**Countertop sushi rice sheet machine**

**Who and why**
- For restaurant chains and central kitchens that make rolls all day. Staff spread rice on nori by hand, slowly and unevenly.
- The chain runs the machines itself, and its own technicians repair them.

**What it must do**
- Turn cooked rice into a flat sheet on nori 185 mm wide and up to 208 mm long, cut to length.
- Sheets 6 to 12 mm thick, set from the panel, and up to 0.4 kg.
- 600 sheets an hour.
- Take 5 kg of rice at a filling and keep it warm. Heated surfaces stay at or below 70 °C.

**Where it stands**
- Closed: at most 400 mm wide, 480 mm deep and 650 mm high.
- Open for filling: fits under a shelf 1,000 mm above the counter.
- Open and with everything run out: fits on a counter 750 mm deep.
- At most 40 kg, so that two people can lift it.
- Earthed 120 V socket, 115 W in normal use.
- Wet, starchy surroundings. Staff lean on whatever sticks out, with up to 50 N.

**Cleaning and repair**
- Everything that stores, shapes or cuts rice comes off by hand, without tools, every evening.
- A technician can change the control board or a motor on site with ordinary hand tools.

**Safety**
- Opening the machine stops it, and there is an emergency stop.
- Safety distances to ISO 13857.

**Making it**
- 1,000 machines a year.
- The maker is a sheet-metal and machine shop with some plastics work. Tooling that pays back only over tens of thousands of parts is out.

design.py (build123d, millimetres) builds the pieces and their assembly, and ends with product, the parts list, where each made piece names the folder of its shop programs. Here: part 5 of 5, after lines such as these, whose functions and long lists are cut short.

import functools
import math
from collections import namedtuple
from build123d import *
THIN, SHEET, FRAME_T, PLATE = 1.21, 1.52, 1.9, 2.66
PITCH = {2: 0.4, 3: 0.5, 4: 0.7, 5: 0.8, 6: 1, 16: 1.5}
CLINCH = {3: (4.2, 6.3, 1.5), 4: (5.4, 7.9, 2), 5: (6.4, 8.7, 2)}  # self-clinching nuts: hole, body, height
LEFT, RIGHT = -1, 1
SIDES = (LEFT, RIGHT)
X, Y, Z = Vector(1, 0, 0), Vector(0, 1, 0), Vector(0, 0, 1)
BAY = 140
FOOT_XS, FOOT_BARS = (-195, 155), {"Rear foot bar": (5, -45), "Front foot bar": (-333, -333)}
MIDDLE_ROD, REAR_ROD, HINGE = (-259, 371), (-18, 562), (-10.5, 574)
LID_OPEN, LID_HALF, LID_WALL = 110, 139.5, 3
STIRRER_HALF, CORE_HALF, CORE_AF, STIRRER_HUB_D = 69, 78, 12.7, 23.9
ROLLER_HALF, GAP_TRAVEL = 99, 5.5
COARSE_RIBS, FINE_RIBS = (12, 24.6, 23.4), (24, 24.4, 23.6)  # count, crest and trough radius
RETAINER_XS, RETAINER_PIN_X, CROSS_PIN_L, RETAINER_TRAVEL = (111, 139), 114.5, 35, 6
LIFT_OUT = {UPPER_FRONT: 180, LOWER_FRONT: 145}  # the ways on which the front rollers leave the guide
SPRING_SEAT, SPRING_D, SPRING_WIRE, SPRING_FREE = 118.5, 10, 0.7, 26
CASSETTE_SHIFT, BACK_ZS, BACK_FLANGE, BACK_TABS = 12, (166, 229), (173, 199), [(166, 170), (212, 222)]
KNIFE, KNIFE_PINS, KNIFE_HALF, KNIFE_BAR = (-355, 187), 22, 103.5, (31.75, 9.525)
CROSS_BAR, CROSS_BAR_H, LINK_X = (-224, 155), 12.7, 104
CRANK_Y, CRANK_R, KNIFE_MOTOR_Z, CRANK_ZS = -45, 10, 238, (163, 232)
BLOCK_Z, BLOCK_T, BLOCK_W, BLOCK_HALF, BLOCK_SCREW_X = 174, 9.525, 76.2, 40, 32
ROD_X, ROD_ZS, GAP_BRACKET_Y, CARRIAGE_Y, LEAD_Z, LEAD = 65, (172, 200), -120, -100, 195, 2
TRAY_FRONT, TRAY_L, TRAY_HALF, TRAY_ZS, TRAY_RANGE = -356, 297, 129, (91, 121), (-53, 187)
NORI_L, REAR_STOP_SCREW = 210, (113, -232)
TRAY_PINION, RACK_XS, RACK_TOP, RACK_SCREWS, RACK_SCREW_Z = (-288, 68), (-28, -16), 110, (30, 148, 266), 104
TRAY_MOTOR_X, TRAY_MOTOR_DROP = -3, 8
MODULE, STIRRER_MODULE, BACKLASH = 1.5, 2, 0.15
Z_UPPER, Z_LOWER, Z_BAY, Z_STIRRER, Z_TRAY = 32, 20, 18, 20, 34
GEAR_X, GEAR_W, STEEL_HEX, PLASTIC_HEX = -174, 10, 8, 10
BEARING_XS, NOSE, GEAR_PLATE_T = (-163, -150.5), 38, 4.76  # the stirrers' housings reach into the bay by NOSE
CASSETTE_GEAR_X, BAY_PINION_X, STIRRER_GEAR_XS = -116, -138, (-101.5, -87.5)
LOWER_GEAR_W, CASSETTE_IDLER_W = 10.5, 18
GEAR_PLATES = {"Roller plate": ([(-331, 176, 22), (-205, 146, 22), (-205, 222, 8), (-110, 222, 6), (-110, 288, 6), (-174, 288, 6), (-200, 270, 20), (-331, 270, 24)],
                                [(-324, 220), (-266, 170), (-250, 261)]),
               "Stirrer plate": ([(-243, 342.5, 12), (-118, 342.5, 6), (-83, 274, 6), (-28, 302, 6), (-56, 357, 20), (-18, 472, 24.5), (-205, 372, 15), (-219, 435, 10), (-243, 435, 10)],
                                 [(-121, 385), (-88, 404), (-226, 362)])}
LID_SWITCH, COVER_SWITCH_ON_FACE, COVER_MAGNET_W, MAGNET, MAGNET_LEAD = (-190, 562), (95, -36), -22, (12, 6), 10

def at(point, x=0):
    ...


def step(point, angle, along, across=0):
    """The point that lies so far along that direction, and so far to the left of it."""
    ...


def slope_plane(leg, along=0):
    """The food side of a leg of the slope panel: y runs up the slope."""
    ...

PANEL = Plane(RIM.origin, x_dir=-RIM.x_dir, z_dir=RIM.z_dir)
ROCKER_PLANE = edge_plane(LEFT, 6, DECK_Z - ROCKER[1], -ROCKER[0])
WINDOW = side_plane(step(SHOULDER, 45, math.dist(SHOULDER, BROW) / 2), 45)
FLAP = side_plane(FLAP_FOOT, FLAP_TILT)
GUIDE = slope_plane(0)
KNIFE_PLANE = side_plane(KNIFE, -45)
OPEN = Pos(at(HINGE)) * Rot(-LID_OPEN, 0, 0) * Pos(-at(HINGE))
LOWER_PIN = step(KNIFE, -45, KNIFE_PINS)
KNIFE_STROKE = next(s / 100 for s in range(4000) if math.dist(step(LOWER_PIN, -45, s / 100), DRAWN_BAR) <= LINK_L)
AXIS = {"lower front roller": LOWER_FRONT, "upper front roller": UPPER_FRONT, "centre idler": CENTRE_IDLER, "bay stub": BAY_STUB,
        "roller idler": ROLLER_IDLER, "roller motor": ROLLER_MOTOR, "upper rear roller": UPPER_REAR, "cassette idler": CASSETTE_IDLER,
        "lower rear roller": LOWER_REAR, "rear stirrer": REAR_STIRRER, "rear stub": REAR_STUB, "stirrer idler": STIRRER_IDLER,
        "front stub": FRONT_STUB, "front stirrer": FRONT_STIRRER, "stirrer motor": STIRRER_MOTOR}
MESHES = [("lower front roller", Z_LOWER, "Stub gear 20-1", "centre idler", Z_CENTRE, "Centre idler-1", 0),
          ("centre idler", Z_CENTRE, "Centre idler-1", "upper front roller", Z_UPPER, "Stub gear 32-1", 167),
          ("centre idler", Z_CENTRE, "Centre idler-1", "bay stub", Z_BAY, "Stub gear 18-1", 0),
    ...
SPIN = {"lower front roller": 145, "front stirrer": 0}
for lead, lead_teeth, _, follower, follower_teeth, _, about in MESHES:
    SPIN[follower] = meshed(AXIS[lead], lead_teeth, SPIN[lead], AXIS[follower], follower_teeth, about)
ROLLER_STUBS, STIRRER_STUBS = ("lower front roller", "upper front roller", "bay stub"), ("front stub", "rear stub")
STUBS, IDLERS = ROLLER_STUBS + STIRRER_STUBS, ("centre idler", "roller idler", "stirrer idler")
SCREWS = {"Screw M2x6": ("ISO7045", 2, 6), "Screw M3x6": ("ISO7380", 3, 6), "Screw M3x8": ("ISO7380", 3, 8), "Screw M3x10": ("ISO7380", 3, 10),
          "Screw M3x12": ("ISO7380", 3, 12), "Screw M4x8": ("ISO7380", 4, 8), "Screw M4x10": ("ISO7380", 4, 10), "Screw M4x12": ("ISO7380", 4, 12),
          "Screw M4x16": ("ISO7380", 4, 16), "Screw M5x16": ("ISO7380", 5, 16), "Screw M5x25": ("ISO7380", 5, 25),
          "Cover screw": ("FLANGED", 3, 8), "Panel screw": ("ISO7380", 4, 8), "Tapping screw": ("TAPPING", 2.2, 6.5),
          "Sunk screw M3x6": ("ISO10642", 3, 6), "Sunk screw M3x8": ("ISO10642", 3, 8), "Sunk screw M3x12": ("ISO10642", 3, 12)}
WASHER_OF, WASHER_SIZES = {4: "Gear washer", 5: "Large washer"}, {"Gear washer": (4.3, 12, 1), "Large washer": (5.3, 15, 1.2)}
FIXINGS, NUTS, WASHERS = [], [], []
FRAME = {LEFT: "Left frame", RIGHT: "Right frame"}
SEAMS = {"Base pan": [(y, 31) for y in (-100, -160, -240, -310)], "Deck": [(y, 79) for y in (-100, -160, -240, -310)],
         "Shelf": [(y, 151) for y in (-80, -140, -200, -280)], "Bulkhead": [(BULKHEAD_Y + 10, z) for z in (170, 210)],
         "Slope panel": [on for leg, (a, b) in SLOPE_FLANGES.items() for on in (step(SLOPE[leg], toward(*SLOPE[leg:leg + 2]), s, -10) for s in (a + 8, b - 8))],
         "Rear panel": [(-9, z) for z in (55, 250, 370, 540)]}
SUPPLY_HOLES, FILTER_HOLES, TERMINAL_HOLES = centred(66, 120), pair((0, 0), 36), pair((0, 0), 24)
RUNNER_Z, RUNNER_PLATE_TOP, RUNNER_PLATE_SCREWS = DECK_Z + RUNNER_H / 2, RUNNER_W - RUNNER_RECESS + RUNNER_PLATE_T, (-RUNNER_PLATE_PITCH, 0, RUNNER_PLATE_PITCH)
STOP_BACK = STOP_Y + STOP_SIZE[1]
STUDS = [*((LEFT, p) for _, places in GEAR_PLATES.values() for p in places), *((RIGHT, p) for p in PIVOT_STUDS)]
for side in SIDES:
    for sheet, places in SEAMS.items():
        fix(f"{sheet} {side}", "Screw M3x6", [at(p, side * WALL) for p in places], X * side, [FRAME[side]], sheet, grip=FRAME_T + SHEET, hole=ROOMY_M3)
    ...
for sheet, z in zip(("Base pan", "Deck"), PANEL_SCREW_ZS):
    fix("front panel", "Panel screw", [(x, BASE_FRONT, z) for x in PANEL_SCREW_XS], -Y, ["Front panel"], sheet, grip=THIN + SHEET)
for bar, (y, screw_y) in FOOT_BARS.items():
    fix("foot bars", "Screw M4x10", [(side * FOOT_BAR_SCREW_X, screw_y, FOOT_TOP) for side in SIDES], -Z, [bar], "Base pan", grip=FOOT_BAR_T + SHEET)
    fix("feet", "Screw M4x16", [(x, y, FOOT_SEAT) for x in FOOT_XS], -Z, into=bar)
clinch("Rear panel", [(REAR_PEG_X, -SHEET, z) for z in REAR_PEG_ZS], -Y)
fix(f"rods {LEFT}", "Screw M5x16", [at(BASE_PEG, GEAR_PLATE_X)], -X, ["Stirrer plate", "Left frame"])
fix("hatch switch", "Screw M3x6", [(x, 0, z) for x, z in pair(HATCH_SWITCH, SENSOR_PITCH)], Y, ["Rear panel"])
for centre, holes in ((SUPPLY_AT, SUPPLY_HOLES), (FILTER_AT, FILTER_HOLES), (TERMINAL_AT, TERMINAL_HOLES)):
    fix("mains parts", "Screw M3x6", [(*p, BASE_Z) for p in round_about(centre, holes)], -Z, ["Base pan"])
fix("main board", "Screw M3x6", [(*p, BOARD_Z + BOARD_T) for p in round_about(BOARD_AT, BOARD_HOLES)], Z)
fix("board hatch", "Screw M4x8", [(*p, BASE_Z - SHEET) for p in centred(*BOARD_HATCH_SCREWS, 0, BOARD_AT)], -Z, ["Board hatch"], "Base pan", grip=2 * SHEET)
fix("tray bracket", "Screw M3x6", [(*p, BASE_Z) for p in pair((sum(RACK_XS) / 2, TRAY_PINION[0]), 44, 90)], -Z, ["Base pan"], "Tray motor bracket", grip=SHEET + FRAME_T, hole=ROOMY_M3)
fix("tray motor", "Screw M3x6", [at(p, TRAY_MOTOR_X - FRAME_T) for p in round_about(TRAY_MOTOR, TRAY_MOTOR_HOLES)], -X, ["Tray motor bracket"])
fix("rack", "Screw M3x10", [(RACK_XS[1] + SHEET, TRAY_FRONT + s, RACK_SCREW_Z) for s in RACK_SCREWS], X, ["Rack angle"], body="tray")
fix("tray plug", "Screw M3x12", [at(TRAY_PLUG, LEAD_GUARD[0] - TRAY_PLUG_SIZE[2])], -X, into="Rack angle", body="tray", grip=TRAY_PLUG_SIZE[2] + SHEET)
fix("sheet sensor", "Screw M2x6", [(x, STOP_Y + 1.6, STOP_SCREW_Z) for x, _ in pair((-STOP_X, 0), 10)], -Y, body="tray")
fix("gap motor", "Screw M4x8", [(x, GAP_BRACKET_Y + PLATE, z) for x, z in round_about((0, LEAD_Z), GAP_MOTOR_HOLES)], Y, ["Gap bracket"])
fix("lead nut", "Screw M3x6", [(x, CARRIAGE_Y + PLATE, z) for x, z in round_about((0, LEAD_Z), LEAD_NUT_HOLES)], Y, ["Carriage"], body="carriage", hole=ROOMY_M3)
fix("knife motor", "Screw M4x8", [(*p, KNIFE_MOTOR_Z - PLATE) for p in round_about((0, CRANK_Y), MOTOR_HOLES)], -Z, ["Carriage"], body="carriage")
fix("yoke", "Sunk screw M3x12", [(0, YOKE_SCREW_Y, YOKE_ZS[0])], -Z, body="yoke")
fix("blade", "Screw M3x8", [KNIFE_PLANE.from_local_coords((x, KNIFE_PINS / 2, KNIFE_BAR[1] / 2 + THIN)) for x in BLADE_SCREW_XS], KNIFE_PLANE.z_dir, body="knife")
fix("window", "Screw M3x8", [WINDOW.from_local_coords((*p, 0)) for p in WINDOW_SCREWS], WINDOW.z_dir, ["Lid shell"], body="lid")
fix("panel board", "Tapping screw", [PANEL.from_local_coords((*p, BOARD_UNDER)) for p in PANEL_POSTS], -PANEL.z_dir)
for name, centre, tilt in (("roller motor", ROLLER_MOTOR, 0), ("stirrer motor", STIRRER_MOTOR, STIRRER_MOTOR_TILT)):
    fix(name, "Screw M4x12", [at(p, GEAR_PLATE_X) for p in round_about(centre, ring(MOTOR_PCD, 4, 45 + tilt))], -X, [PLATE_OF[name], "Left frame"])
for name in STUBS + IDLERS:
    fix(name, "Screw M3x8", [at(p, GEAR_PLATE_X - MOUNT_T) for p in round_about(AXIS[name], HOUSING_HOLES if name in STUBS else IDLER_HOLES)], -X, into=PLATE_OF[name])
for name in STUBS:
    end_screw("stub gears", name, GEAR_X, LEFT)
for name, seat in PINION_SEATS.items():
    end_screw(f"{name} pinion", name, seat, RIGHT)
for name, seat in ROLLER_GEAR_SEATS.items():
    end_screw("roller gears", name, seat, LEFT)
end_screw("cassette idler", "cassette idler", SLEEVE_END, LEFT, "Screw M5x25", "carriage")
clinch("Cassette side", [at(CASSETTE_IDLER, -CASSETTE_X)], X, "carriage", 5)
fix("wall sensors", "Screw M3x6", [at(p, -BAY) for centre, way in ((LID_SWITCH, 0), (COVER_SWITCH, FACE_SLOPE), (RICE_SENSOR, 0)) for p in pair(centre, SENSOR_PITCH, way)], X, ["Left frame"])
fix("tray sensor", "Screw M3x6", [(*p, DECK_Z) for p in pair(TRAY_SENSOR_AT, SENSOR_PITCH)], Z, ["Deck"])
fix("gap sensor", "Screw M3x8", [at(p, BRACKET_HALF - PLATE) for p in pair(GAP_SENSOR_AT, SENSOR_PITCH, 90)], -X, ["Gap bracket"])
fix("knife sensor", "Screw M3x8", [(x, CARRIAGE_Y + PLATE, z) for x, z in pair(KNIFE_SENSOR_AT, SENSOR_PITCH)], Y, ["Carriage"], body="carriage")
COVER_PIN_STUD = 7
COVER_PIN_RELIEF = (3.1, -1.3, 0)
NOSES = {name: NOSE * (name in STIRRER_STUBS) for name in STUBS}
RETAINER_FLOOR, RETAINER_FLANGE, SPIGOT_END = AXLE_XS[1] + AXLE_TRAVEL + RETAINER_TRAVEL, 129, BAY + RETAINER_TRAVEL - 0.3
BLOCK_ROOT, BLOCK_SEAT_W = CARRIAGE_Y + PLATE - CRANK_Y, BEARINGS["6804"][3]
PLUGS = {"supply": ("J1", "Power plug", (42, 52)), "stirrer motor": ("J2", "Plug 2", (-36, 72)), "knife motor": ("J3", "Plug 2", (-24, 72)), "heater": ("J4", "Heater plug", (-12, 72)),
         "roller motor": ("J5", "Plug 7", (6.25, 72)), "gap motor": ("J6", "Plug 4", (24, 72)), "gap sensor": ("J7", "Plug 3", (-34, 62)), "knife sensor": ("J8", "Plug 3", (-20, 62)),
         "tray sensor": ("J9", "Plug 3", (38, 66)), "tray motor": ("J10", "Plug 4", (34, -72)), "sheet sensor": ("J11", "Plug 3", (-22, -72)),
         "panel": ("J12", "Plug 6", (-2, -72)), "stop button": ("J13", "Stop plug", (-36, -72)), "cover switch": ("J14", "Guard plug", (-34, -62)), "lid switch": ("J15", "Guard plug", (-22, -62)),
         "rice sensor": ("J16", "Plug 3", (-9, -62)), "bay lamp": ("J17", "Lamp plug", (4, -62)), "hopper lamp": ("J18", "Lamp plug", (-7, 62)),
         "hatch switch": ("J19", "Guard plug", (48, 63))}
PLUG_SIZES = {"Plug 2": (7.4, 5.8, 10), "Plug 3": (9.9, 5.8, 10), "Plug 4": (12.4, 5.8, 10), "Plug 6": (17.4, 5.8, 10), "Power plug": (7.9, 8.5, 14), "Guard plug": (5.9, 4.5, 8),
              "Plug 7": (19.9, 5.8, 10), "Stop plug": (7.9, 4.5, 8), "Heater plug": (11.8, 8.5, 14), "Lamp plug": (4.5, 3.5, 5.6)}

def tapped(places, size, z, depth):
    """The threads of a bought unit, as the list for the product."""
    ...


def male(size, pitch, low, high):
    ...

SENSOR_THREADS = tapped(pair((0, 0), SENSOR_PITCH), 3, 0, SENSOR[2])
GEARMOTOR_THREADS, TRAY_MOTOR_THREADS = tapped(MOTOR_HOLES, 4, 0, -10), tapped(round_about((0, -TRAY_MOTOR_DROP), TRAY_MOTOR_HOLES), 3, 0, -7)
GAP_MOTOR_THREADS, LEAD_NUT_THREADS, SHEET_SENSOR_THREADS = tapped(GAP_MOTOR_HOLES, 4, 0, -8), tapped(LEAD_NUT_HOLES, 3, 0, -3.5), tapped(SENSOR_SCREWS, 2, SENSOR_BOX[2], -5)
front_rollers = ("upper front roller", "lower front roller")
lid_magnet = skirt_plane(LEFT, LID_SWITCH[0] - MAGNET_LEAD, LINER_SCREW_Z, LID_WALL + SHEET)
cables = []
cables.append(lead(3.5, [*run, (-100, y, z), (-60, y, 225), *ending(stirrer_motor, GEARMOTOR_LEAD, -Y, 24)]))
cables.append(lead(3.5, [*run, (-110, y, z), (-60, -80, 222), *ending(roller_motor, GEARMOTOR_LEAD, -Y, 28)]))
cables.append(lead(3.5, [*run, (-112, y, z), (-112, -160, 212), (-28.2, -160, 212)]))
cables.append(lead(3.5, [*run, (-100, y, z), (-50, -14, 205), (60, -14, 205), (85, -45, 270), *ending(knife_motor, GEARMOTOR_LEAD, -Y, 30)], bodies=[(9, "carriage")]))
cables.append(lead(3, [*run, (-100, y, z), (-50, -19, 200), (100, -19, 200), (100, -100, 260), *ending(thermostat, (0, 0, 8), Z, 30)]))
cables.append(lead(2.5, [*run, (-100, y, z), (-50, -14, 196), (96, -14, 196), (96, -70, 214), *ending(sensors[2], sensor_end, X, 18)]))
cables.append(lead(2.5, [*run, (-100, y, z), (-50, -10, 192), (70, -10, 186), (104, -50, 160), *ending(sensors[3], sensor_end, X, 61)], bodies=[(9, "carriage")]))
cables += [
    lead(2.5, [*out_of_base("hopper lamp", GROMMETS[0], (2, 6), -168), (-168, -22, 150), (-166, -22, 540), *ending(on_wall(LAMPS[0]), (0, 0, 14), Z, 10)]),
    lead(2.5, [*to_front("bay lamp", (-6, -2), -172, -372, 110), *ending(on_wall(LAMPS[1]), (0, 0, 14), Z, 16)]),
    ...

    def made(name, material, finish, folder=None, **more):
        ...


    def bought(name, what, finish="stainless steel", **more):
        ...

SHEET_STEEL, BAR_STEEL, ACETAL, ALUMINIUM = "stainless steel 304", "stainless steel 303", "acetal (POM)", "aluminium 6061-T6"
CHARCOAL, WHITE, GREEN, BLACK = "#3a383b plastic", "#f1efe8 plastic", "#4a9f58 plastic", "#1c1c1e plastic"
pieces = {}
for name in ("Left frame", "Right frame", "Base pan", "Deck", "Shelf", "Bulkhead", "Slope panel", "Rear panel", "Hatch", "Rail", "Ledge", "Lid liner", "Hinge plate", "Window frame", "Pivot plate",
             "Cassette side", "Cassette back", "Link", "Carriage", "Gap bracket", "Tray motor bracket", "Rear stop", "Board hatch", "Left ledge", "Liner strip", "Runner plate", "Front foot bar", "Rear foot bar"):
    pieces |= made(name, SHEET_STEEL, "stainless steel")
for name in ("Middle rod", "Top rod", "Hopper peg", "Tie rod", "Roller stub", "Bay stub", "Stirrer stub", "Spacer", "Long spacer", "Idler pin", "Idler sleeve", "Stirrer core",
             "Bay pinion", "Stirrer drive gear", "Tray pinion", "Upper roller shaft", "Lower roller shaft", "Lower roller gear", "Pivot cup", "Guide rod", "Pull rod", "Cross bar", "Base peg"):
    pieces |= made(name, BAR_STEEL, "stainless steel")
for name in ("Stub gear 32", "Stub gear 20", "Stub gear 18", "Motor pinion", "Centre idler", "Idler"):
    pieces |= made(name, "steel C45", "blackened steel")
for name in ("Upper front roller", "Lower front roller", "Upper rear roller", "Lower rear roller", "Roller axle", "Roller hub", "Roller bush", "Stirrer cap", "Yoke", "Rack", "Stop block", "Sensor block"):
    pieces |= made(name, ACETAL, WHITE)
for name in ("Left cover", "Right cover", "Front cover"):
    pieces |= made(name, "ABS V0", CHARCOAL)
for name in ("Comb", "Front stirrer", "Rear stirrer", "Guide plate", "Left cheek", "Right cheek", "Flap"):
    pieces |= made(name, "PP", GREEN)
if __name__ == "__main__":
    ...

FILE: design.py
    for entry in (
        made("Cover pin", BAR_STEEL, "stainless steel", threads=male(4, PITCH[4], -COVER_PIN_STUD, COVER_PIN_RELIEF[1])),
        made("Lid shell", "ABS", "#2a292c plastic"), made("Window", "PC", "clear"), made("Hopper", "PP", WHITE), made("Hopper base", "PP", WHITE),
        made("Pick-up plate", "PP", WHITE), made("Front panel", "steel DC01", "#3a383b paint"),
        # The tray's coat is PTFE
        made("Tray pan", SHEET_STEEL, "#4b4b4c paint"), made("Rack angle", SHEET_STEEL, "#4b4b4c paint"), made("Stop bracket", SHEET_STEEL, "#4b4b4c paint"), made("Runner", ACETAL, BLACK),
        made("Upper retainer", ACETAL, "#1f6fe0 plastic", "retainer"), made("Lower retainer", ACETAL, BLACK, "retainer"),
        made("Retainer spring", SHEET_STEEL, "stainless steel"), made("Shoe", ACETAL, BLACK), made("Counter block", ALUMINIUM, "#4a4540 anodised aluminium"),
        made("Knife bar", ALUMINIUM, "#4a4540 anodised aluminium"), made("Blade", "stainless steel 420", "blackened steel"),
        *(made(name, ALUMINIUM, "aluminium") for name in ("Roller plate", "Stirrer plate", "Crank", "Bearing block")), made("Housing", ALUMINIUM, "anodised aluminium"),
        made("Long housing", ALUMINIUM, "#4a4540 anodised aluminium"),
        made("Upper roller gear", ACETAL, "#a8946e plastic"), made("Cassette idler", ACETAL, "#1d3f9a plastic"),
        made("Stirrer gear", ACETAL, "#1d4fc4 plastic"),
        made("Bezel", "ABS V0", "#7d7f80 plastic"), made("Keymat", "silicone", "#2e2e31 plastic"), made("Legend plate", "PC", "#f2b310 plastic"), made("Overlay", "PC", "clear"),
        made("Main board", "FR4", "green plastic"), made("Panel board", "FR4", "green plastic"),
        *(bought(kind, f"TAPPING {d}x{length}" if standard == "TAPPING" else f"{standard} M{d}x{length}", "blackened steel" if kind == "Panel screw" else "stainless steel")
          for kind, (standard, d, length) in SCREWS.items() if standard != "FLANGED"),
        bought("Cover screw", "flanged button head screw M3 x 8, head 6.9", "blackened steel", material=SHEET_STEEL, threads=male(3, PITCH[3], -8, 0)),
        *(bought(f"Clinch nut M{size}", f"CLINCH M{size}") for size in CLINCH), bought("Standoff", "STANDOFF M3x10"), bought("Earth stud", "STUD M4x10"), bought("Stud", "STUD M4x12"),
        *(bought(name, "ISO4032 M4") for name in ("Nut", "Stud nut", "Earth nut")), bought("Lamp nut", "ISO4035 M8x0.75"),
        bought("Earth lug", "two ring terminals M4, tinned copper", "tin", material="copper"), bought("Toothed washer", "toothed lock washer DIN 6797 A 4.3", material=SHEET_STEEL),
        bought("Set screw", "ISO4026 M4x6"), bought("Key screw", "ISO4026 M4x4"), bought("E-clip", "DIN6799 8"),
        *(bought(kind, "washer ISO 7093 {} x {} x {}".format(*sizes), material=SHEET_STEEL) for kind, sizes in WASHER_SIZES.items()),
        bought("Knife pin", "ISO2338 6x20"), bought("Crank pin", "ISO2338 6x20"), bought("Cross pin", "grooved pin ISO 8740 3 x 35", material=BAR_STEEL),
        bought("Shoulder screw", "socket shoulder screw 5 x 10, M4 x 5", material=SHEET_STEEL, threads=male(4, PITCH[4], -5, 0)),
        bought("Knob", "knurled thumb screw M4 x 8, head 17", BLACK, grams=4, threads=male(4, PITCH[4], -8, 0)),
        bought("Thumb screw", "slotted knurled thumb screw M4 x 6, head 12", material=SHEET_STEEL, threads=male(4, PITCH[4], -6, 0)),
        bought("Stirrer knob", "flat knurled thumb screw M5 x 30, head 20", "blackened steel", material=SHEET_STEEL, threads=male(5, PITCH[5], -30, 0)),
        bought("Guide screw", "knurled thumb screw M4 x 16, head 12", "blackened steel", material=SHEET_STEEL, threads=male(4, PITCH[4], -16, 0)),
        *(bought(f"{name} {ring} ring", f"BEARING {size}") for name, size in (("Bearing", "6900"), ("Crank bearing", "6804"), ("Crank roller", "626")) for ring in ("outer", "inner")),
        bought("Seal", "rotary shaft lip seal 12 x 22 x 4, FKM", "black rubber", material="rubber FKM", grams=2.5),
        bought("Grip ring", "O-ring 10 x 1.5, EPDM, food grade", "black rubber", material="rubber EPDM"),
        *(bought(name, f"clip-in polymer bush 3/8 inch x 12, for sheet {sheet}, food grade", "#d9d2b0 plastic", material=ACETAL) for name, sheet in (("Bush", PLATE), ("Bulkhead bush", SHEET))),
        bought("Stirrer bush", "flanged polymer bush 24 x 27 x 7, food grade", "#d9d2b0 plastic", material="PA6"),
        bought("Idler bush", "oil-filled sintered bronze bush 10 x 14 x 10", "bronze", material="sintered bronze"),
        bought("Tray plug", "sealed in-line keyed connector, 3 poles, with a mounting hole", BLACK, material="PA6", grams=4),
        bought("Hinge spacer", "nylon spacer 8.2 x 11 x 4.4", "grey plastic", material="PA6"), bought("Magnet", "MAGNET {}x{}".format(*MAGNET)),
        bought("Foot", "rubber foot 40 x 16 with steel washer", "black rubber", material="rubber NBR", grams=20),
        bought("Grommet", "rubber grommet 28 / 22", "black rubber", material="rubber EPDM"), bought("Tray grommet", "rubber grommet 4 / 2.7", "black rubber", material="silicone"), bought("Deck grommet", "rubber grommet 8 / 4", "black rubber", material="silicone"),
        bought("Gland", "GLAND M16", BLACK), bought("Gland nut", "nylon locknut M16 x 1.5", BLACK, material="PA6", threads=tapped([(0, 0)], 16, 0, 5)),
        *(bought(name + part, what, finish, material="steel C45", grams=grams, **more)
          for name, what, case_grams in (("Roller motor", "geared DC motor 24 V 40 W, gearbox 50:1, 50 rpm, 6.5 N m, with Hall encoder", 1250),
                                         ("Stirrer motor", "geared DC motor 24 V 30 W, gearbox 75:1, 33 rpm, 6 N m", 1200), ("Knife motor", "geared DC motor 24 V 15 W, gearbox 30:1, 100 rpm, 1.1 N m", 1000))
          for part, finish, grams, more in (("", "#55585c paint", case_grams, {"threads": GEARMOTOR_THREADS}), (" shaft", "steel", 27, {}))),
        *(bought(name, "geared stepper motor 42 mm, 24 V 1 A, gearbox 10:1, 0.7 N m", finish, material="steel C45", grams=grams, **more)
          for name, finish, grams, more in (("Tray motor", "#2b2b2d paint", 390, {"threads": TRAY_MOTOR_THREADS}), ("Tray motor shaft", "steel", 15, {}))),
        *(bought(name, "stepper motor 56 mm, 24 V 1 A, 0.6 N m, with lead screw Tr8x2 and nut", finish, material=material, grams=grams, **more)
          for name, finish, material, grams, more in (("Gap motor", "#2b2b2d paint", "steel C45", 650, {"threads": GAP_MOTOR_THREADS}), ("Lead screw", "steel", BAR_STEEL, 22, {}),
                                                      ("Lead nut", "brass", "phosphor bronze", 12, {"threads": LEAD_NUT_THREADS}))),
        bought("Stop button", "emergency stop switch 16 mm, NC, 24 V 3 A, twist to release", BLACK, material="PA6", grams=18, threads=male(16, 1, -14, 0)),
        bought("Stop button head", "emergency stop switch 16 mm, NC, 24 V 3 A, twist to release", "#e0202e plastic", material="PA6", grams=6),
        bought("Stop button nut", "plastic ring nut M16 x 1", BLACK, material="PA6", threads=[{**male(16, 1, 0, 4)[0], "male": False}]),
        bought("Rocker", "two-pole rocker switch 250 V 16 A, snap-in 22 x 30", BLACK, material="PA6", grams=14),
        bought("Program display", "7-segment LED display 0.28 inch, 1 digit, red", "#4a1c1c plastic", material="PC", grams=1),
        bought("Value display", "7-segment LED display 0.28 inch, 3 digits, red", "#4a1c1c plastic", material="PC", grams=2),
        *(bought(f"Plug {pins}", f"JST XH keyed connector, {pins} poles, 3 A", WHITE, material="PA6", grams=1) for pins in (2, 3, 4, 6, 7)),
        bought("Guard plug", "JST PH keyed connector, 2 poles, 2 A", WHITE, material="PA6", grams=0.5),  # only the three reed switches fit these
        bought("Stop plug", "JST PH keyed connector, 3 poles, 2 A", WHITE, material="PA6", grams=0.5),  # wired on its outer poles, which a reed switch's plug can't bridge
        bought("Power plug", "JST VH keyed connector, 2 poles, 10 A", WHITE, material="PA6", grams=2),
        # The stop chain doesn't cut heater and lamps, so no motor's lead fits their sockets
        bought("Heater plug", "JST VH keyed connector, 3 poles, 10 A", WHITE, material="PA6", grams=3),  # wired on its outer poles
        bought("Lamp plug", "JST ZH keyed connector, 2 poles, 1 A", WHITE, material="PA6", grams=0.2),
        bought("Supply", "enclosed power supply 120 V to 24 V 6.5 A 150 W", "aluminium", material=ALUMINIUM, grams=480, threads=tapped(SUPPLY_HOLES, 3, 0, 6)),
        *(bought(name, "two-line mains filter 250 V 3 A, potted, with 6.3 mm tabs", finish, material=material, grams=grams, **more)
          for name, finish, material, grams, more in (("Filter", BLACK, "PBT-GF30", 60, {"threads": tapped(FILTER_HOLES, 3, 0, 6)}), ("Filter line", "tin", "copper", 2.5, {}))),
        bought("Terminal block", "mains terminal block, 3 poles, 300 V 15 A, with cover", BLACK, material="PA6", grams=25, threads=tapped(TERMINAL_HOLES, 3, 0, 6)),
        bought("Protector", "thermal circuit breaker 250 V 3 A, resettable fuse", BLACK, material="PA6", grams=15, threads=male(10, 1, 0, 9)),
        bought("Protector nut", "panel nut M10 x 1", material=SHEET_STEEL, threads=[{**male(10, 1, 0, 3)[0], "male": False}]),
        bought("Mains plug", "mains plug NEMA 5-15P, earthed, 125 V", BLACK, material="PVC", grams=35),
        bought("Heater", "self-adhesive foil heater 24 V 40 W, foam-backed, with 60 C thermostat and thermal fuse", "aluminium", material=ALUMINIUM, grams=60),
        bought("Photo sensor", "reflective photo sensor 5 V, range adjustable from 5 to 160 mm, IP67, with face gasket", BLACK, material="PBT-GF30", grams=4, threads=SENSOR_THREADS),
        bought("Sheet sensor", "miniature reflective photo sensor 5 V", "#27354a plastic", material="PBT-GF30", grams=3, threads=SHEET_SENSOR_THREADS),
        bought("Reed switch", "reed switch, NO, 24 V 0.5 A", BLACK, material="PBT-GF30", grams=4, threads=SENSOR_THREADS),
        bought("Lamp", "blue LED panel lamp 8 mm, 24 V 0.4 W, with resistor", "#b9cdf0 plastic", material="PC", grams=2, threads=male(8, 0.75, -FRAME_T, 10)),
    ):
        pieces |= entry

    def copies(piece, *numbers):
        return [f"{piece}-{k}" for k in numbers or (1,)]

    def one_of(*names):
        return [f"{name}-1" for name in names]

    def bearings(kind, stub_name):
        k = STUBS.index(stub_name)
        return copies(f"Bearing {kind} ring", 2 * k + 1, 2 * k + 2)

    STUB_COPY = dict(zip(STUBS, copies("Roller stub", 1, 2) + copies("Bay stub") + copies("Stirrer stub", 1, 2)))
    HOUSING_COPY = dict(zip(STUBS, copies("Housing", 1, 2, 3) + copies("Long housing", 1, 2)))
    SPACER_COPY = dict(zip(STUBS, copies("Spacer", 1, 2, 3) + copies("Long spacer", 1, 2)))
    STUB_GEAR = dict(zip(STUBS, ("Stub gear 20-1", "Stub gear 32-1", "Stub gear 18-1", "Stub gear 20-2", "Stub gear 32-2")))
    INNER_END = {"upper front roller": "Roller hub-1", "lower front roller": "Roller hub-2", "bay stub": "Bay pinion-1", "front stub": "Stirrer drive gear-1", "rear stub": "Stirrer drive gear-2"}
    IDLER_COPY = dict(zip(IDLERS, ("Centre idler-1", "Idler-1", "Idler-2")))
    WALL_ANGLES = {LEFT: ["Rail-1", "Left ledge-1"], RIGHT: ["Rail-2", "Ledge-1"]}
    bodies = {
        "frame": ["Base pan-1"],
        "lid": one_of("Lid shell", "Lid liner", "Liner strip", "Window", "Window frame", "Magnet") + copies("Hinge plate", 1, 2),
        "tray": [*one_of("Tray pan", "Rack angle", "Rack", "Stop bracket", "Sensor block", "Stop block", "Sheet sensor", "Rear stop", "Tray grommet", "Tray plug"),
                 *copies("Runner", 1, 2), *copies("Runner plate", 1, 2), *copies("Knob", 1, 2), *copies("Thumb screw", 1, 2)],
        "tray pinion": [*one_of("Tray pinion", "Tray motor shaft"), "Set screw-2"],
        "carriage": [*one_of("Carriage", "Cassette back", "Counter block", "Tie rod", "Idler sleeve", "Knife motor", "Lead nut", "Bearing block", "Crank bearing outer ring"),
                     *copies("Cassette side", 1, 2), *copies("Roller bush", 1, 2, 3, 4), *copies("Guide rod", 1, 2, 3, 4), "Bush-3", "Photo sensor-4"],
        "lead screw": ["Lead screw-1"],
        "crank": one_of("Crank", "Crank pin", "Knife motor shaft", "Set screw", "Crank bearing inner ring", "Crank roller inner ring"), "crank roller": ["Crank roller outer ring-1"],
        "yoke": [*one_of("Yoke", "Pull rod", "Cross bar"), *copies("Knife pin", 5, 6), *copies("Shoe", 5, 6)],
        "left link": ["Link-1"], "right link": ["Link-2"],
        "knife": [*one_of("Knife bar", "Blade"), *copies("Knife pin", 1, 2, 3, 4), *copies("Shoe", 1, 2, 3, 4)],
        "upper front roller": one_of("Upper front roller", "Roller axle", "Cross pin"), "lower front roller": ["Lower front roller-1", "Roller axle-2", "Cross pin-2"],
        "upper retainer": ["Upper retainer-1"], "lower retainer": ["Lower retainer-1"],
        "upper rear roller": one_of("Upper rear roller", "Upper roller shaft", "Upper roller gear"), "lower rear roller": one_of("Lower rear roller", "Lower roller shaft", "Lower roller gear"),
        "cassette idler": ["Cassette idler-1"],
        "roller motor": one_of("Roller motor shaft", "Motor pinion", "Key screw"), "stirrer motor": ["Stirrer motor shaft-1", "Motor pinion-2", "Key screw-2"],
        "front stirrer": [*one_of("Front stirrer", "Stirrer core", "Stirrer cap", "Stirrer gear"), *copies("Stirrer knob", 1, 2)],
        "rear stirrer": ["Rear stirrer-1", "Stirrer core-2", "Stirrer cap-2", "Stirrer gear-2", *copies("Stirrer knob", 3, 4)],
        **{name: [IDLER_COPY[name], f"Idler bush-{k}"] for k, name in enumerate(IDLERS, 1)}}
    for name in STUBS:
        bodies.setdefault(name, []).extend([STUB_COPY[name], STUB_GEAR[name], INNER_END[name], SPACER_COPY[name], *bearings("inner", name)])
    for k, name in enumerate(front_rollers, 1):
        bodies[name] += [f"Retainer spring-{k}", f"Grip ring-{STUBS.index(name) + 1}"]
    for item in FIXINGS + NUTS + WASHERS:
        bodies[item.body].append(item.name)

    main_plugs = [f"{kind}-{k + 1}" for kind in PLUG_SIZES for k in range(sum(p[1] == kind for p in PLUGS.values()))]
    joins = [
        *([n.name, f"{n.sheet}-1", "press"] for n in NUTS), *([c, "Board hatch-1", "press"] for c in copies("Standoff", *range(1, 7))), ["Earth stud-1", "Base pan-1", "press"],
        *([f"Stud-{k}", f"{FRAME[side]}-1", "press"] for k, (side, _) in enumerate(STUDS, 1)),
        *([c, f"{FRAME[side]}-1", "weld"] for side in SIDES for c in WALL_ANGLES[side]), ["Rack angle-1", "Tray pan-1", "weld"],  # spot welds
        *([c, "Lid liner-1", "weld"] for c in (*copies("Hinge plate", 1, 2), "Liner strip-1")),  # spot welds
        ["Tray grommet-1", "Tray pan-1", "press"],  # squeezed in its hole
        *([ring_copy, HOUSING_COPY[name], "press"] for k, name in enumerate(STUBS, 1) for ring_copy in (*bearings("outer", name), f"Seal-{k}")),
        *([ring_copy, STUB_COPY[name], "press"] for name in STUBS for ring_copy in bearings("inner", name)),
        *([f"Idler bush-{k}", IDLER_COPY[name], "press"] for k, name in enumerate(IDLERS, 1)),
        *([c, "Hopper base-1", "press"] for c in copies("Stirrer bush", 1, 2, 3, 4)),  # gear and cap trap their flanges
        *([f"Cross pin-{k}", f"Roller axle-{k}", "press"] for k in (1, 2)), ["Crank pin-1", "Crank-1", "press"],
        ["Crank roller inner ring-1", "Crank pin-1", "press"], ["Crank bearing inner ring-1", "Crank-1", "press"], ["Crank bearing outer ring-1", "Bearing block-1", "press"],
        *([f"Roller bush-{k}", f"Cassette side-{(k + 1) // 2}", "press"] for k in range(1, 5)), *(["Cassette back-1", c, "snap"] for c in copies("Guide rod", 1, 2)),
        *([c, "Pivot plate-1", "press"] for c in copies("Pivot cup", 1, 2)),
        *([f"Knife pin-{k}", "Knife bar-1" if k < 5 else "Cross bar-1", "press"] for k in range(1, 7)), *([f"Shoe-{k}", f"Knife pin-{k}", "press"] for k in range(1, 7)),
        *([c, "Bulkhead-1", "snap"] for c in copies("Bulkhead bush", *range(1, 6))), *([c, "Gap bracket-1", "snap"] for c in copies("Bush", 1, 2)), ["Bush-3", "Carriage-1", "snap"],
        ["Front stirrer-1", "Stirrer core-1", "overmould"], ["Rear stirrer-1", "Stirrer core-2", "overmould"],
        *([c, "Guide plate-1", "weld"] for c in one_of("Left cheek", "Right cheek")),  # hot plate
        *(["Flap-1", c, "snap"] for c in one_of("Left cheek", "Right cheek")), ["Rocker-1", "Left cover-1", "snap"],
        *([f"E-clip-{k}", f"Idler pin-{k}", "snap"] for k in (1, 2, 3)),
        ["Hopper base-1", "Middle rod-1", "rests"], ["Hopper base-1", "Slope panel-1", "rests"], ["Hopper base-1", "Base peg-1", "rests"], ["Comb-1", "Hopper base-1", "snap"],
        *(["Hopper-1", c, "rests"] for c in ("Hopper peg-1", "Hopper peg-2", "Top rod-1")), ["Pick-up plate-1", "Front cover-1", "rests"],
        ["Bezel-1", "Left cover-1", "glue"], ["Overlay-1", "Bezel-1", "glue"], ["Heater-1", "Slope panel-1", "glue"], ["Magnet-1", "Lid liner-1", "glue"], ["Magnet-2", "Front cover-1", "glue"], ["Magnet-3", "Hatch-1", "glue"],
        *([c, "Main board-1", "solder"] for c in main_plugs), *([c, "Panel board-1", "solder"] for c in ("Plug 6-2", "Program display-1", "Value display-1"))]

    def joint(name, kind, on, where, axis, **more):
        return {"name": name, "type": kind, "on": on, "moves": name, "at": list(where), "axis": list(axis), **more}

    ON_CARRIAGE = ("upper rear roller", "lower rear roller", "cassette idler")
    PIVOT_X = {"cassette idler": CASSETTE_GEAR_X - CASSETTE_IDLER_W / 2, "roller motor": -BAY, "stirrer motor": -BAY, **dict.fromkeys(IDLERS, GEAR_X + GEAR_W / 2),
               **{name: (sum(BEARING_XS) + NOSES[name]) / 2 for name in ("bay stub", *STIRRER_STUBS)}}
    joints = [
        joint("lid", "hinge", "frame", at(HINGE), X, range=[0, LID_OPEN]),
        joint("tray", "slide", "frame", (0, TRAY_FRONT + TRAY_L / 2, RUNNER_Z), -Y, range=list(TRAY_RANGE)),
        joint("tray pinion", "hinge", "frame", at(TRAY_PINION, TRAY_MOTOR_X), X),
        {**joint("gap", "slide", "frame", (0, GAP_BRACKET_Y, ROD_ZS[1]), Y, range=[-GAP_TRAVEL, GAP_TRAVEL]), "moves": "carriage"},
        joint("lead screw", "hinge", "frame", (0, GAP_BRACKET_Y, LEAD_Z), Y),
        *(joint(name, "hinge", "carriage" if name in ON_CARRIAGE else "frame", at(centre, PIVOT_X.get(name, 0)), X) for name, centre in AXIS.items()),
        *(joint(f"{level} retainer", "slide", f"{level} front roller", at(AXIS[f"{level} front roller"], RETAINER_PIN_X), -X, range=[0, RETAINER_TRAVEL]) for level in ("upper", "lower")),
        joint("crank", "hinge", "carriage", (0, CRANK_Y, BLOCK_Z + BLOCK_SEAT_W / 2), Z), joint("crank roller", "hinge", "crank", (0, CRANK_Y - CRANK_R, CROSS_BAR[1]), Z),
        joint("yoke", "slide", "carriage", at(CROSS_BAR), Y, range=[0, 2 * CRANK_R]),
        joint("left link", "hinge", "yoke", at(CROSS_BAR, -LINK_X), X), joint("right link", "hinge", "yoke", at(CROSS_BAR, LINK_X), X),
        joint("knife", "slide", "carriage", at(KNIFE), KNIFE_PLANE.y_dir, range=[0, KNIFE_STROKE])]

    def put(names, way=None, travel=60, **more):
        names = [names] if isinstance(names, str) else names
        return {"put": names, **({"from": list(way), "travel": travel} if way else {}), **more}

    def lid_way(way):
        return (OPEN * Pos(way)).position - OPEN.position

    def way_of(item):
        return lid_way(item.out) if item.body == "lid" else item.out

    def screwed(*jobs):
        return [*(put(w.name, w.out, 6) for w in WASHERS if w.job in jobs), *(put(f.name, way_of(f), SCREWS[f.screw][2] + 1) for job in jobs for f in FIXINGS if f.job == job)]

    def nutted(sheet):
        return [put(f"{sheet}-1"), *(put(n.name, way_of(n), 3) for n in NUTS if n.sheet == sheet)]

    def on_studs(piece, side):
        return [f"{piece}-{k}" for k, (its_side, _) in enumerate(STUDS, 1) if its_side == side]

    def group(name, steps, way=None, travel=60, **more):
        return [{"group": name, "steps": steps}, put("@" + name, way, travel, **more)]

    def motor(name, way, travel):
        return put(one_of(name, f"{name} shaft"), way, travel)

    def cartridge(name):
        k, (outer, inner) = STUBS.index(name) + 1, zip(bearings("outer", name), bearings("inner", name))
        steps = [put(HOUSING_COPY[name]), put(list(outer), -X, 8), put(SPACER_COPY[name], X, 20 + NOSES[name]), put(list(inner), X, 12),
                 put(f"Seal-{k}", X, 8), put(STUB_COPY[name], X, 38 + NOSES[name]), *[put(f"Grip ring-{k}", X, 6)] * (name in front_rollers)]
        inner_end, passes_the_wall = [put(INNER_END[name], X, 14), *screwed(f"{name} pinion")], name in ROLLER_STUBS
        return [*group(f"{name} cartridge", steps + inner_end * passes_the_wall, -X, 70), *screwed(name), *inner_end * (not passes_the_wall)]

    def front_roller_group(k, level):
        steps = [put(f"Roller axle-{k}"), put(f"{level} front roller-1", X, 230), put(f"Retainer spring-{k}", X, 12), put(f"{level} retainer-1", X, 22),
                 put(f"Cross pin-{k}", at(step((0, 0), SPIN[front_rollers[k - 1]], 1)), 32)]
        return group(front_rollers[k - 1], steps, at(step((0, 0), LIFT_OUT[AXIS[front_rollers[k - 1]]], 1)), 160)

    def stirrer_steps(k, name):
        # The core goes into the mould, not into the finished stirrer
        return [*group(name, [put(f"Stirrer core-{k}"), put(f"{name.capitalize()}-1", X, 2 * CORE_HALF)], Z, 160),
                put(f"Stirrer bush-{2 * k - 1}", -X, 8), put(f"Stirrer bush-{2 * k}", X, 8), put(f"Stirrer gear-{k}", -X, 25), put(f"Stirrer cap-{k}", X, 25),
                put(f"Stirrer knob-{2 * k - 1}", -X, 32), put(f"Stirrer knob-{2 * k}", X, 32)]

    def pins_and_shoes(piece, *numbers):
        return [put(f"{piece}-{k}", X * (LEFT if k % 2 else RIGHT), 12) for k in numbers]

    up_face = PANEL.z_dir
    # For washing, hopper, comb, hopper base with its stirrers, front rollers, guide, the rollers' hubs and cassette come out by hand, in that order, from the front
    order = [
        *nutted("Base pan"), put("Earth stud-1", -Z, 12),
        put(one_of(*FOOT_BARS), -Z, 12), *screwed("foot bars"), put(copies("Foot", 1, 2, 3, 4), -Z, 10), *screwed("feet"),
        put(one_of("Supply", "Terminal block"), Z), put(["Filter-1", *copies("Filter line", 1, 2)], Z), *screwed("mains parts"), put("Earth lug-1", Z, 12), put("Toothed washer-1", Z, 10), put("Earth nut-1", Z, 10),
        *group("board hatch", [put("Board hatch-1"), put(copies("Standoff", *range(1, 7)), -Z, 12),
                               *group("main board", [put("Main board-1"), put(main_plugs, Z, 10)], Z), *screwed("main board")], -Z, 40), *screwed("board hatch"),
        *group("tray drive", [*nutted("Tray motor bracket"), motor("Tray motor", X, 32), *screwed("tray motor"), put("Tray pinion-1", -X, 40), put("Set screw-2", Z, 20)], Z), *screwed("tray bracket"),
        *group("left wall", [*nutted("Left frame"), put(on_studs("Stud", LEFT), X, 14), put(WALL_ANGLES[LEFT], X, 10),
                             put(one_of(*GEAR_PLATES), -X, 14), put(on_studs("Stud nut", LEFT), -X, 8),
                             put(copies("Grommet", 1, 2, 3, 4), -X, 6), put(copies("Lamp", 1, 2), X, 18), put(copies("Lamp nut", 1, 2), -X, 16),
                             put(["Reed switch-1", "Reed switch-2", "Photo sensor-1"], -X, 10), *screwed("wall sensors")], -X), *screwed(f"Base pan {LEFT}"),
        *group("deck", [*nutted("Deck"), put("Deck grommet-1", Z, 6), put("Photo sensor-2", -Z, 20), *screwed("tray sensor")], path=[[2.5, 0, 0], [0, 0, 25], [300, 0, 0]]), *screwed(f"Deck {LEFT}"),
        *group("tray", [put("Tray pan-1"), *group("rack angle", nutted("Rack angle"), -Z, 35), *nutted("Tray pan")[1:], put("Rack-1", -Z, 25), *screwed("rack"),
                        put("Tray plug-1", -X, 10), *screwed("tray plug"), put("Runner-1", -X, 10), put("Runner-2", X, 10),
                        put("Runner plate-1", -X, 10), put("Runner plate-2", X, 10), *screwed("runners"),
                        *group("stops", [put("Stop bracket-1"), *group("sensor block", [put("Sensor block-1"), put("Sheet sensor-1", Y, 12), *screwed("sheet sensor")], Z, 20),
                                         put("Stop block-1", Z, 20), *screwed("stop blocks")], -Y, 25),
                        put(copies("Knob", 1, 2), -Y, 10), put("Tray grommet-1", -Z, 35), put("Rear stop-1", Z, 10), put(copies("Thumb screw", 1, 2), Z, 8)], path=[[9, 0, 0], [0, 0, 60]]),
        *group("shelf", nutted("Shelf"), X, 300), *screwed(f"Shelf {LEFT}"),
        *group("gap drive", [*nutted("Gap bracket"), put(copies("Bush", 1, 2), Y, 8), put(one_of("Gap motor", "Lead screw", "Lead nut"), -Y, 45), *screwed("gap motor"),
                             put("Photo sensor-3", X, 10), *screwed("gap sensor")], Z, 250), *screwed("gap bracket"),
        *group("bulkhead", [*nutted("Bulkhead"), put(copies("Bulkhead bush", *range(1, 6)), -Y, 8)], -Y, 250), *screwed(f"Bulkhead {LEFT}", "gap stay"),
        put(one_of("Roller motor", "Roller motor shaft"), path=[[3, 0, 0], [0, 0, 5], [300, 0, 0]]), *screwed("roller motor"), motor("Stirrer motor", X, 300), *screwed("stirrer motor"),
        *group("slope", [*nutted("Slope panel"), put("Heater-1", -slope_plane(1).z_dir, 30)], X, 300), *screwed(f"Slope panel {LEFT}"),
        put(one_of("Middle rod", "Top rod", "Hopper peg", "Base peg"), X, 60), *screwed(f"rods {LEFT}"),
        *group("carriage", [
            put("Carriage-1"), motor("Knife motor", Z, 36), *screwed("knife motor"),
            *group("crank", [put("Bearing block-1"), put(one_of("Crank bearing outer ring", "Crank bearing inner ring"), -Z, 10), put("Crank-1", -Z, 62), put("Crank pin-1", -Z, 10),
                             put(one_of("Crank roller outer ring", "Crank roller inner ring"), -Z, 10)], -Z, 100),
            *screwed("bearing block"), put("Set screw-1", -Y, 12), put(["Bush-3", "Photo sensor-4"], -Y, 10), *screwed("knife sensor"), put("Yoke-1", -Z, 25), put("Pull rod-1", -Y, 35), *screwed("yoke"),
            put(copies("Guide rod", 1, 2, 3, 4), -Y, 6), *screwed("guide rods")], Y, 240), *screwed("lead nut"),
        *(move for name in (*STIRRER_STUBS, "bay stub") for move in cartridge(name)),
        *group("cassette", [
            *nutted("Cassette side"), put(copies("Roller bush", 1, 2), X, 6), put(one_of("Lower roller shaft", "Upper roller shaft"), X, 40), put(one_of("Lower rear roller", "Upper rear roller"), X, 220),
            *group("knife", [put("Knife bar-1"), put("Blade-1", KNIFE_PLANE.z_dir, 10), *screwed("blade"), *pins_and_shoes("Knife pin", 1, 2, 3, 4),
                             *group("pull bar", [put("Cross bar-1"), *pins_and_shoes("Knife pin", 5, 6)], Y, 30),
                             put("Link-1", -X, 14), put("Link-2", X, 14), *pins_and_shoes("Shoe", *range(1, 7))], path=[[3.5, 0, 0], [0, 0, -80]]),
            put("Counter block-1", -Z, 40), *screwed(f"counter block {LEFT}"),
            *group("cassette back", nutted("Cassette back"), Y, 40), *screwed(f"cassette back {LEFT}"), put("Tie rod-1", X, 20), *screwed(f"tie rod {LEFT}"),
            *group("cassette side", [put("Cassette side-2"), put(copies("Roller bush", 3, 4), -X, 6)], X, 20), *screwed(f"counter block {RIGHT}", f"cassette back {RIGHT}", f"tie rod {RIGHT}"),
            put("Upper roller gear-1", -X, 26), put("Lower roller gear-1", -X, 26), put("Cassette idler-1", -X, 26), put("Idler sleeve-1", -X, 26),
            *screwed("roller gears", "cassette idler")], path=[[CASSETTE_SHIFT, 0, 0], [0, -350, 0]]),
        *group("guide", [put("Guide plate-1"), put(one_of("Left cheek", "Right cheek"), GUIDE.z_dir, 10), put("Flap-1", FLAP.z_dir, 25)], GUIDE.z_dir, 220), put(copies("Guide screw", 1, 2), GUIDE.z_dir, 18),
        *front_roller_group(2, "Lower"), *front_roller_group(1, "Upper"),
        *group("right wall", [*nutted("Right frame"), put(on_studs("Stud", RIGHT), -X, 14), put(WALL_ANGLES[RIGHT], -X, 10)], X), put("Hopper peg-2", -Y, 60),
        *screwed(*(f"{sheet} {RIGHT}" for sheet in SEAMS if sheet != "Rear panel"), f"rods {RIGHT}"),
        *group("pivots", [put("Pivot plate-1"), put(copies("Pivot cup", 1, 2), -X, 8)], X, 12), put(on_studs("Stud nut", RIGHT), X, 8),
        *(move for name in ROLLER_STUBS[:2] for move in cartridge(name)),
        *(move for k, name in enumerate(IDLERS, 1) for move in (put(f"Idler pin-{k}", -X, 10), *screwed(name))),
        put("Motor pinion-1", -X, 26), put("Key screw-1", at(step((0, 0), SPIN["roller motor"], 1)), 10),
        put("Motor pinion-2", -X, 26), put("Key screw-2", at(step((0, 0), SPIN["stirrer motor"], 1)), 10),

        *(put(c, -X, 16) for c in STUB_GEAR.values()), *screwed("stub gears"),
        *(move for k, name in enumerate(IDLERS, 1) for move in group(name, [put(IDLER_COPY[name]), put(f"Idler bush-{k}", -X, 12)], -X, 16)),
        put(copies("E-clip", 1, 2, 3), -Y, 14), put(copies("Cover pin", 1, 2), X, 8), put(copies("Cover pin", 3, 4), -X, 8), put(copies("Nut", 1, 2), -X, 8), put(copies("Nut", 3, 4), X, 8),
        *group("rear", [*nutted("Rear panel"), put("Gland-1", Y, 10), put("Gland nut-1", -Y, 10), put("Protector-1", -Y, 16), put("Protector nut-1", Y, 16),
                        put(copies("Shoulder screw", 1, 2), Y, 8), put("Reed switch-3", -Y, 10), *screwed("hatch switch"), put("Hatch-1", Y, 5), put("Magnet-3", Y, 8), put(copies("Thumb screw", 3, 4), Y, 8)], Y, 50),
        *screwed(f"Rear panel {LEFT}", f"Rear panel {RIGHT}"), put("Mains plug-1", Z, 30),
        *group("lid", [put("Lid shell-1"), put("Window-1", lid_way(-WINDOW.z_dir), 30), put("Window frame-1", lid_way(-WINDOW.z_dir), 30), *screwed("window"),
                       *group("liner", [*nutted("Lid liner"), put("Hinge plate-1", X, 6), put("Hinge plate-2", -X, 6), put("Liner strip-1", lid_way(-Z), 20)], lid_way(-Z), 30), *screwed("liner"), put("Magnet-1", lid_way(-lid_magnet.z_dir), 10),
                       put("Top rod-2", X, 285), put("Hinge spacer-1", -X, 8), put("Hinge spacer-2", X, 8)], at(step((0, 0), 74, 1)), 60), *screwed("hinge rod"),
        put("Front panel-1", -Y, 30), *screwed("front panel"), put("Right cover-1", X, 25), *screwed("Right cover"),
        *group("left cover", [put("Left cover-1"), put("Rocker-1", ROCKER_PLANE.z_dir, 26),
                              *group("panel", [put("Bezel-1"), put("Keymat-1", -up_face, 12),
                                               *group("panel board", [put("Panel board-1"), put(one_of("Program display", "Value display"), up_face, 8), put("Plug 6-2", -up_face, 8)], -up_face, 12),
                                               *screwed("panel board")], up_face, 24),
                              put("Overlay-1", up_face, 5), put("Legend plate-1", up_face, 5), put(one_of("Stop button", "Stop button head"), up_face, 40), put("Stop button nut-1", -up_face, 34)], -X, 55), *screwed("Left cover"),
        *group("hopper base", [put("Hopper base-1"), *stirrer_steps(1, "front stirrer"), *stirrer_steps(2, "rear stirrer"), put("Comb-1", Z, 75)],
               path=[[0, 0, 5], [3.25, 0, 0], [0, 0, 95], [0, -16, 0], [0, 0, 200]]),
        put("Hopper-1", path=[[0, 0, 155], [0, -350, 0]]),
        *group("front cover", [put("Front cover-1"), put("Magnet-2", Y, 10)], Z, 30), put("Pick-up plate-1", Z, 70)]

    ROLLER_TURNS = NORI_L / (math.pi * (FINE_RIBS[1] + FINE_RIBS[2]))
    product = {
        "name": "Sushi rice sheet robot",
        "yearly": 1000,
        "pieces": pieces,
        "bodies": bodies,
        "joins": joins,
        "joints": joints,
        "stops": [{"joint": "lid", "at": 0, "between": ["Hinge plate-1", "Top rod-1"]}, {"joint": "lid", "at": LID_OPEN, "between": ["Lid shell-1", "Hopper peg-1"]},
                  *({"joint": f"{level.lower()} retainer", "at": end, "between": [f"{level} retainer-1", other]}
                    for k, level in enumerate(("Upper", "Lower"), 1) for end, other in ((0, f"Cross pin-{k}"), (RETAINER_TRAVEL, "Right cheek-1")))],
        "springs": [{"copy": f"Retainer spring-{k}", "from": [name, list(at(AXIS[name], SPRING_SEAT))], "to": [name.replace("front roller", "retainer"), list(at(AXIS[name], RETAINER_FLOOR))]}
                    for k, name in enumerate(front_rollers, 1)],
        "loops": [{"between": ["yoke", "crank roller"], "type": "slot", "along": [1, 0, 0], "at": [0, CRANK_Y - CRANK_R, CROSS_BAR[1]], "axis": [0, 0, 1]},
                  *({"between": [name, "knife"], "at": list(at(LOWER_PIN, side * LINK_X)), "axis": [1, 0, 0]} for name, side in (("left link", LEFT), ("right link", RIGHT)))],
        "couples": [*({"follows": follower, "drive": leader, "ratio": -lead_teeth / teeth, "between": [gear_copy, lead_gear]} for leader, lead_teeth, lead_gear, follower, teeth, gear_copy, _ in MESHES if follower != "upper rear roller"),
                    {"follows": "tray pinion", "drive": "tray", "ratio": 360 / (math.pi * MODULE * Z_TRAY), "between": ["Tray pinion-1", "Rack-1"]},
                    {"follows": "lead screw", "drive": "gap", "ratio": -360 / LEAD, "between": ["Lead screw-1", "Lead nut-1"], "unit": True}],
        "followers": [{"joint": "upper rear roller", "between": ["Upper roller gear-1", "Bay pinion-1"], "pushed": True}],
        "drives": [{"joint": "lower front roller", "by": one_of("Roller motor", "Roller motor shaft"), "rated": 4.9, "peak": 5.9, "speed": 360},
                   {"joint": "front stirrer", "by": one_of("Stirrer motor", "Stirrer motor shaft"), "rated": 4.4, "peak": 6.2, "speed": 238},
                   {"joint": "crank", "by": one_of("Knife motor", "Knife motor shaft"), "rated": 1.1, "peak": 2.1, "speed": 600},
                   {"joint": "gap", "by": ["Gap motor-1", "Lead screw-1"], "rated": 300, "peak": 500, "speed": 4},
                   {"joint": "tray", "by": one_of("Tray motor", "Tray motor shaft"), "rated": 25, "peak": 27, "speed": 300}],
        "tools": [{"on": "Tray pan-1", "at": [0, STOP_BACK + NORI_L / 2, TRAY_ZS[1]], "payload_kg": 0.4}],
        "carries": [{"on": ["Hopper-1"], "newtons": 80}],
        "cables": cables,
        "beside": ["Front cover-1", "Magnet-2", "Pick-up plate-1"],
        "order": order,
        "show": [{"move": {"tray": TRAY_RANGE[0], "gap": -3, "front stirrer": -240}, "seconds": 1},
                 {"move": {"tray": TRAY_RANGE[0] + NORI_L, "lower front roller": -360 * ROLLER_TURNS, "front stirrer": -720}, "seconds": 2, "steady": True},
                 {"move": {"crank": 360}, "seconds": 0.7},
                 {"move": {"tray": TRAY_RANGE[1], "gap": 0}, "seconds": 0.6},
                 {"move": {"tray": 0, "lid": LID_OPEN}, "seconds": 1.2}, {"move": {"lid": 0}, "seconds": 1}],
        "spec": {"grams": 32000, "volts": 120, "watts": 115, "size": [None, None, 898], "hot": {"Heater-1": 70}}}
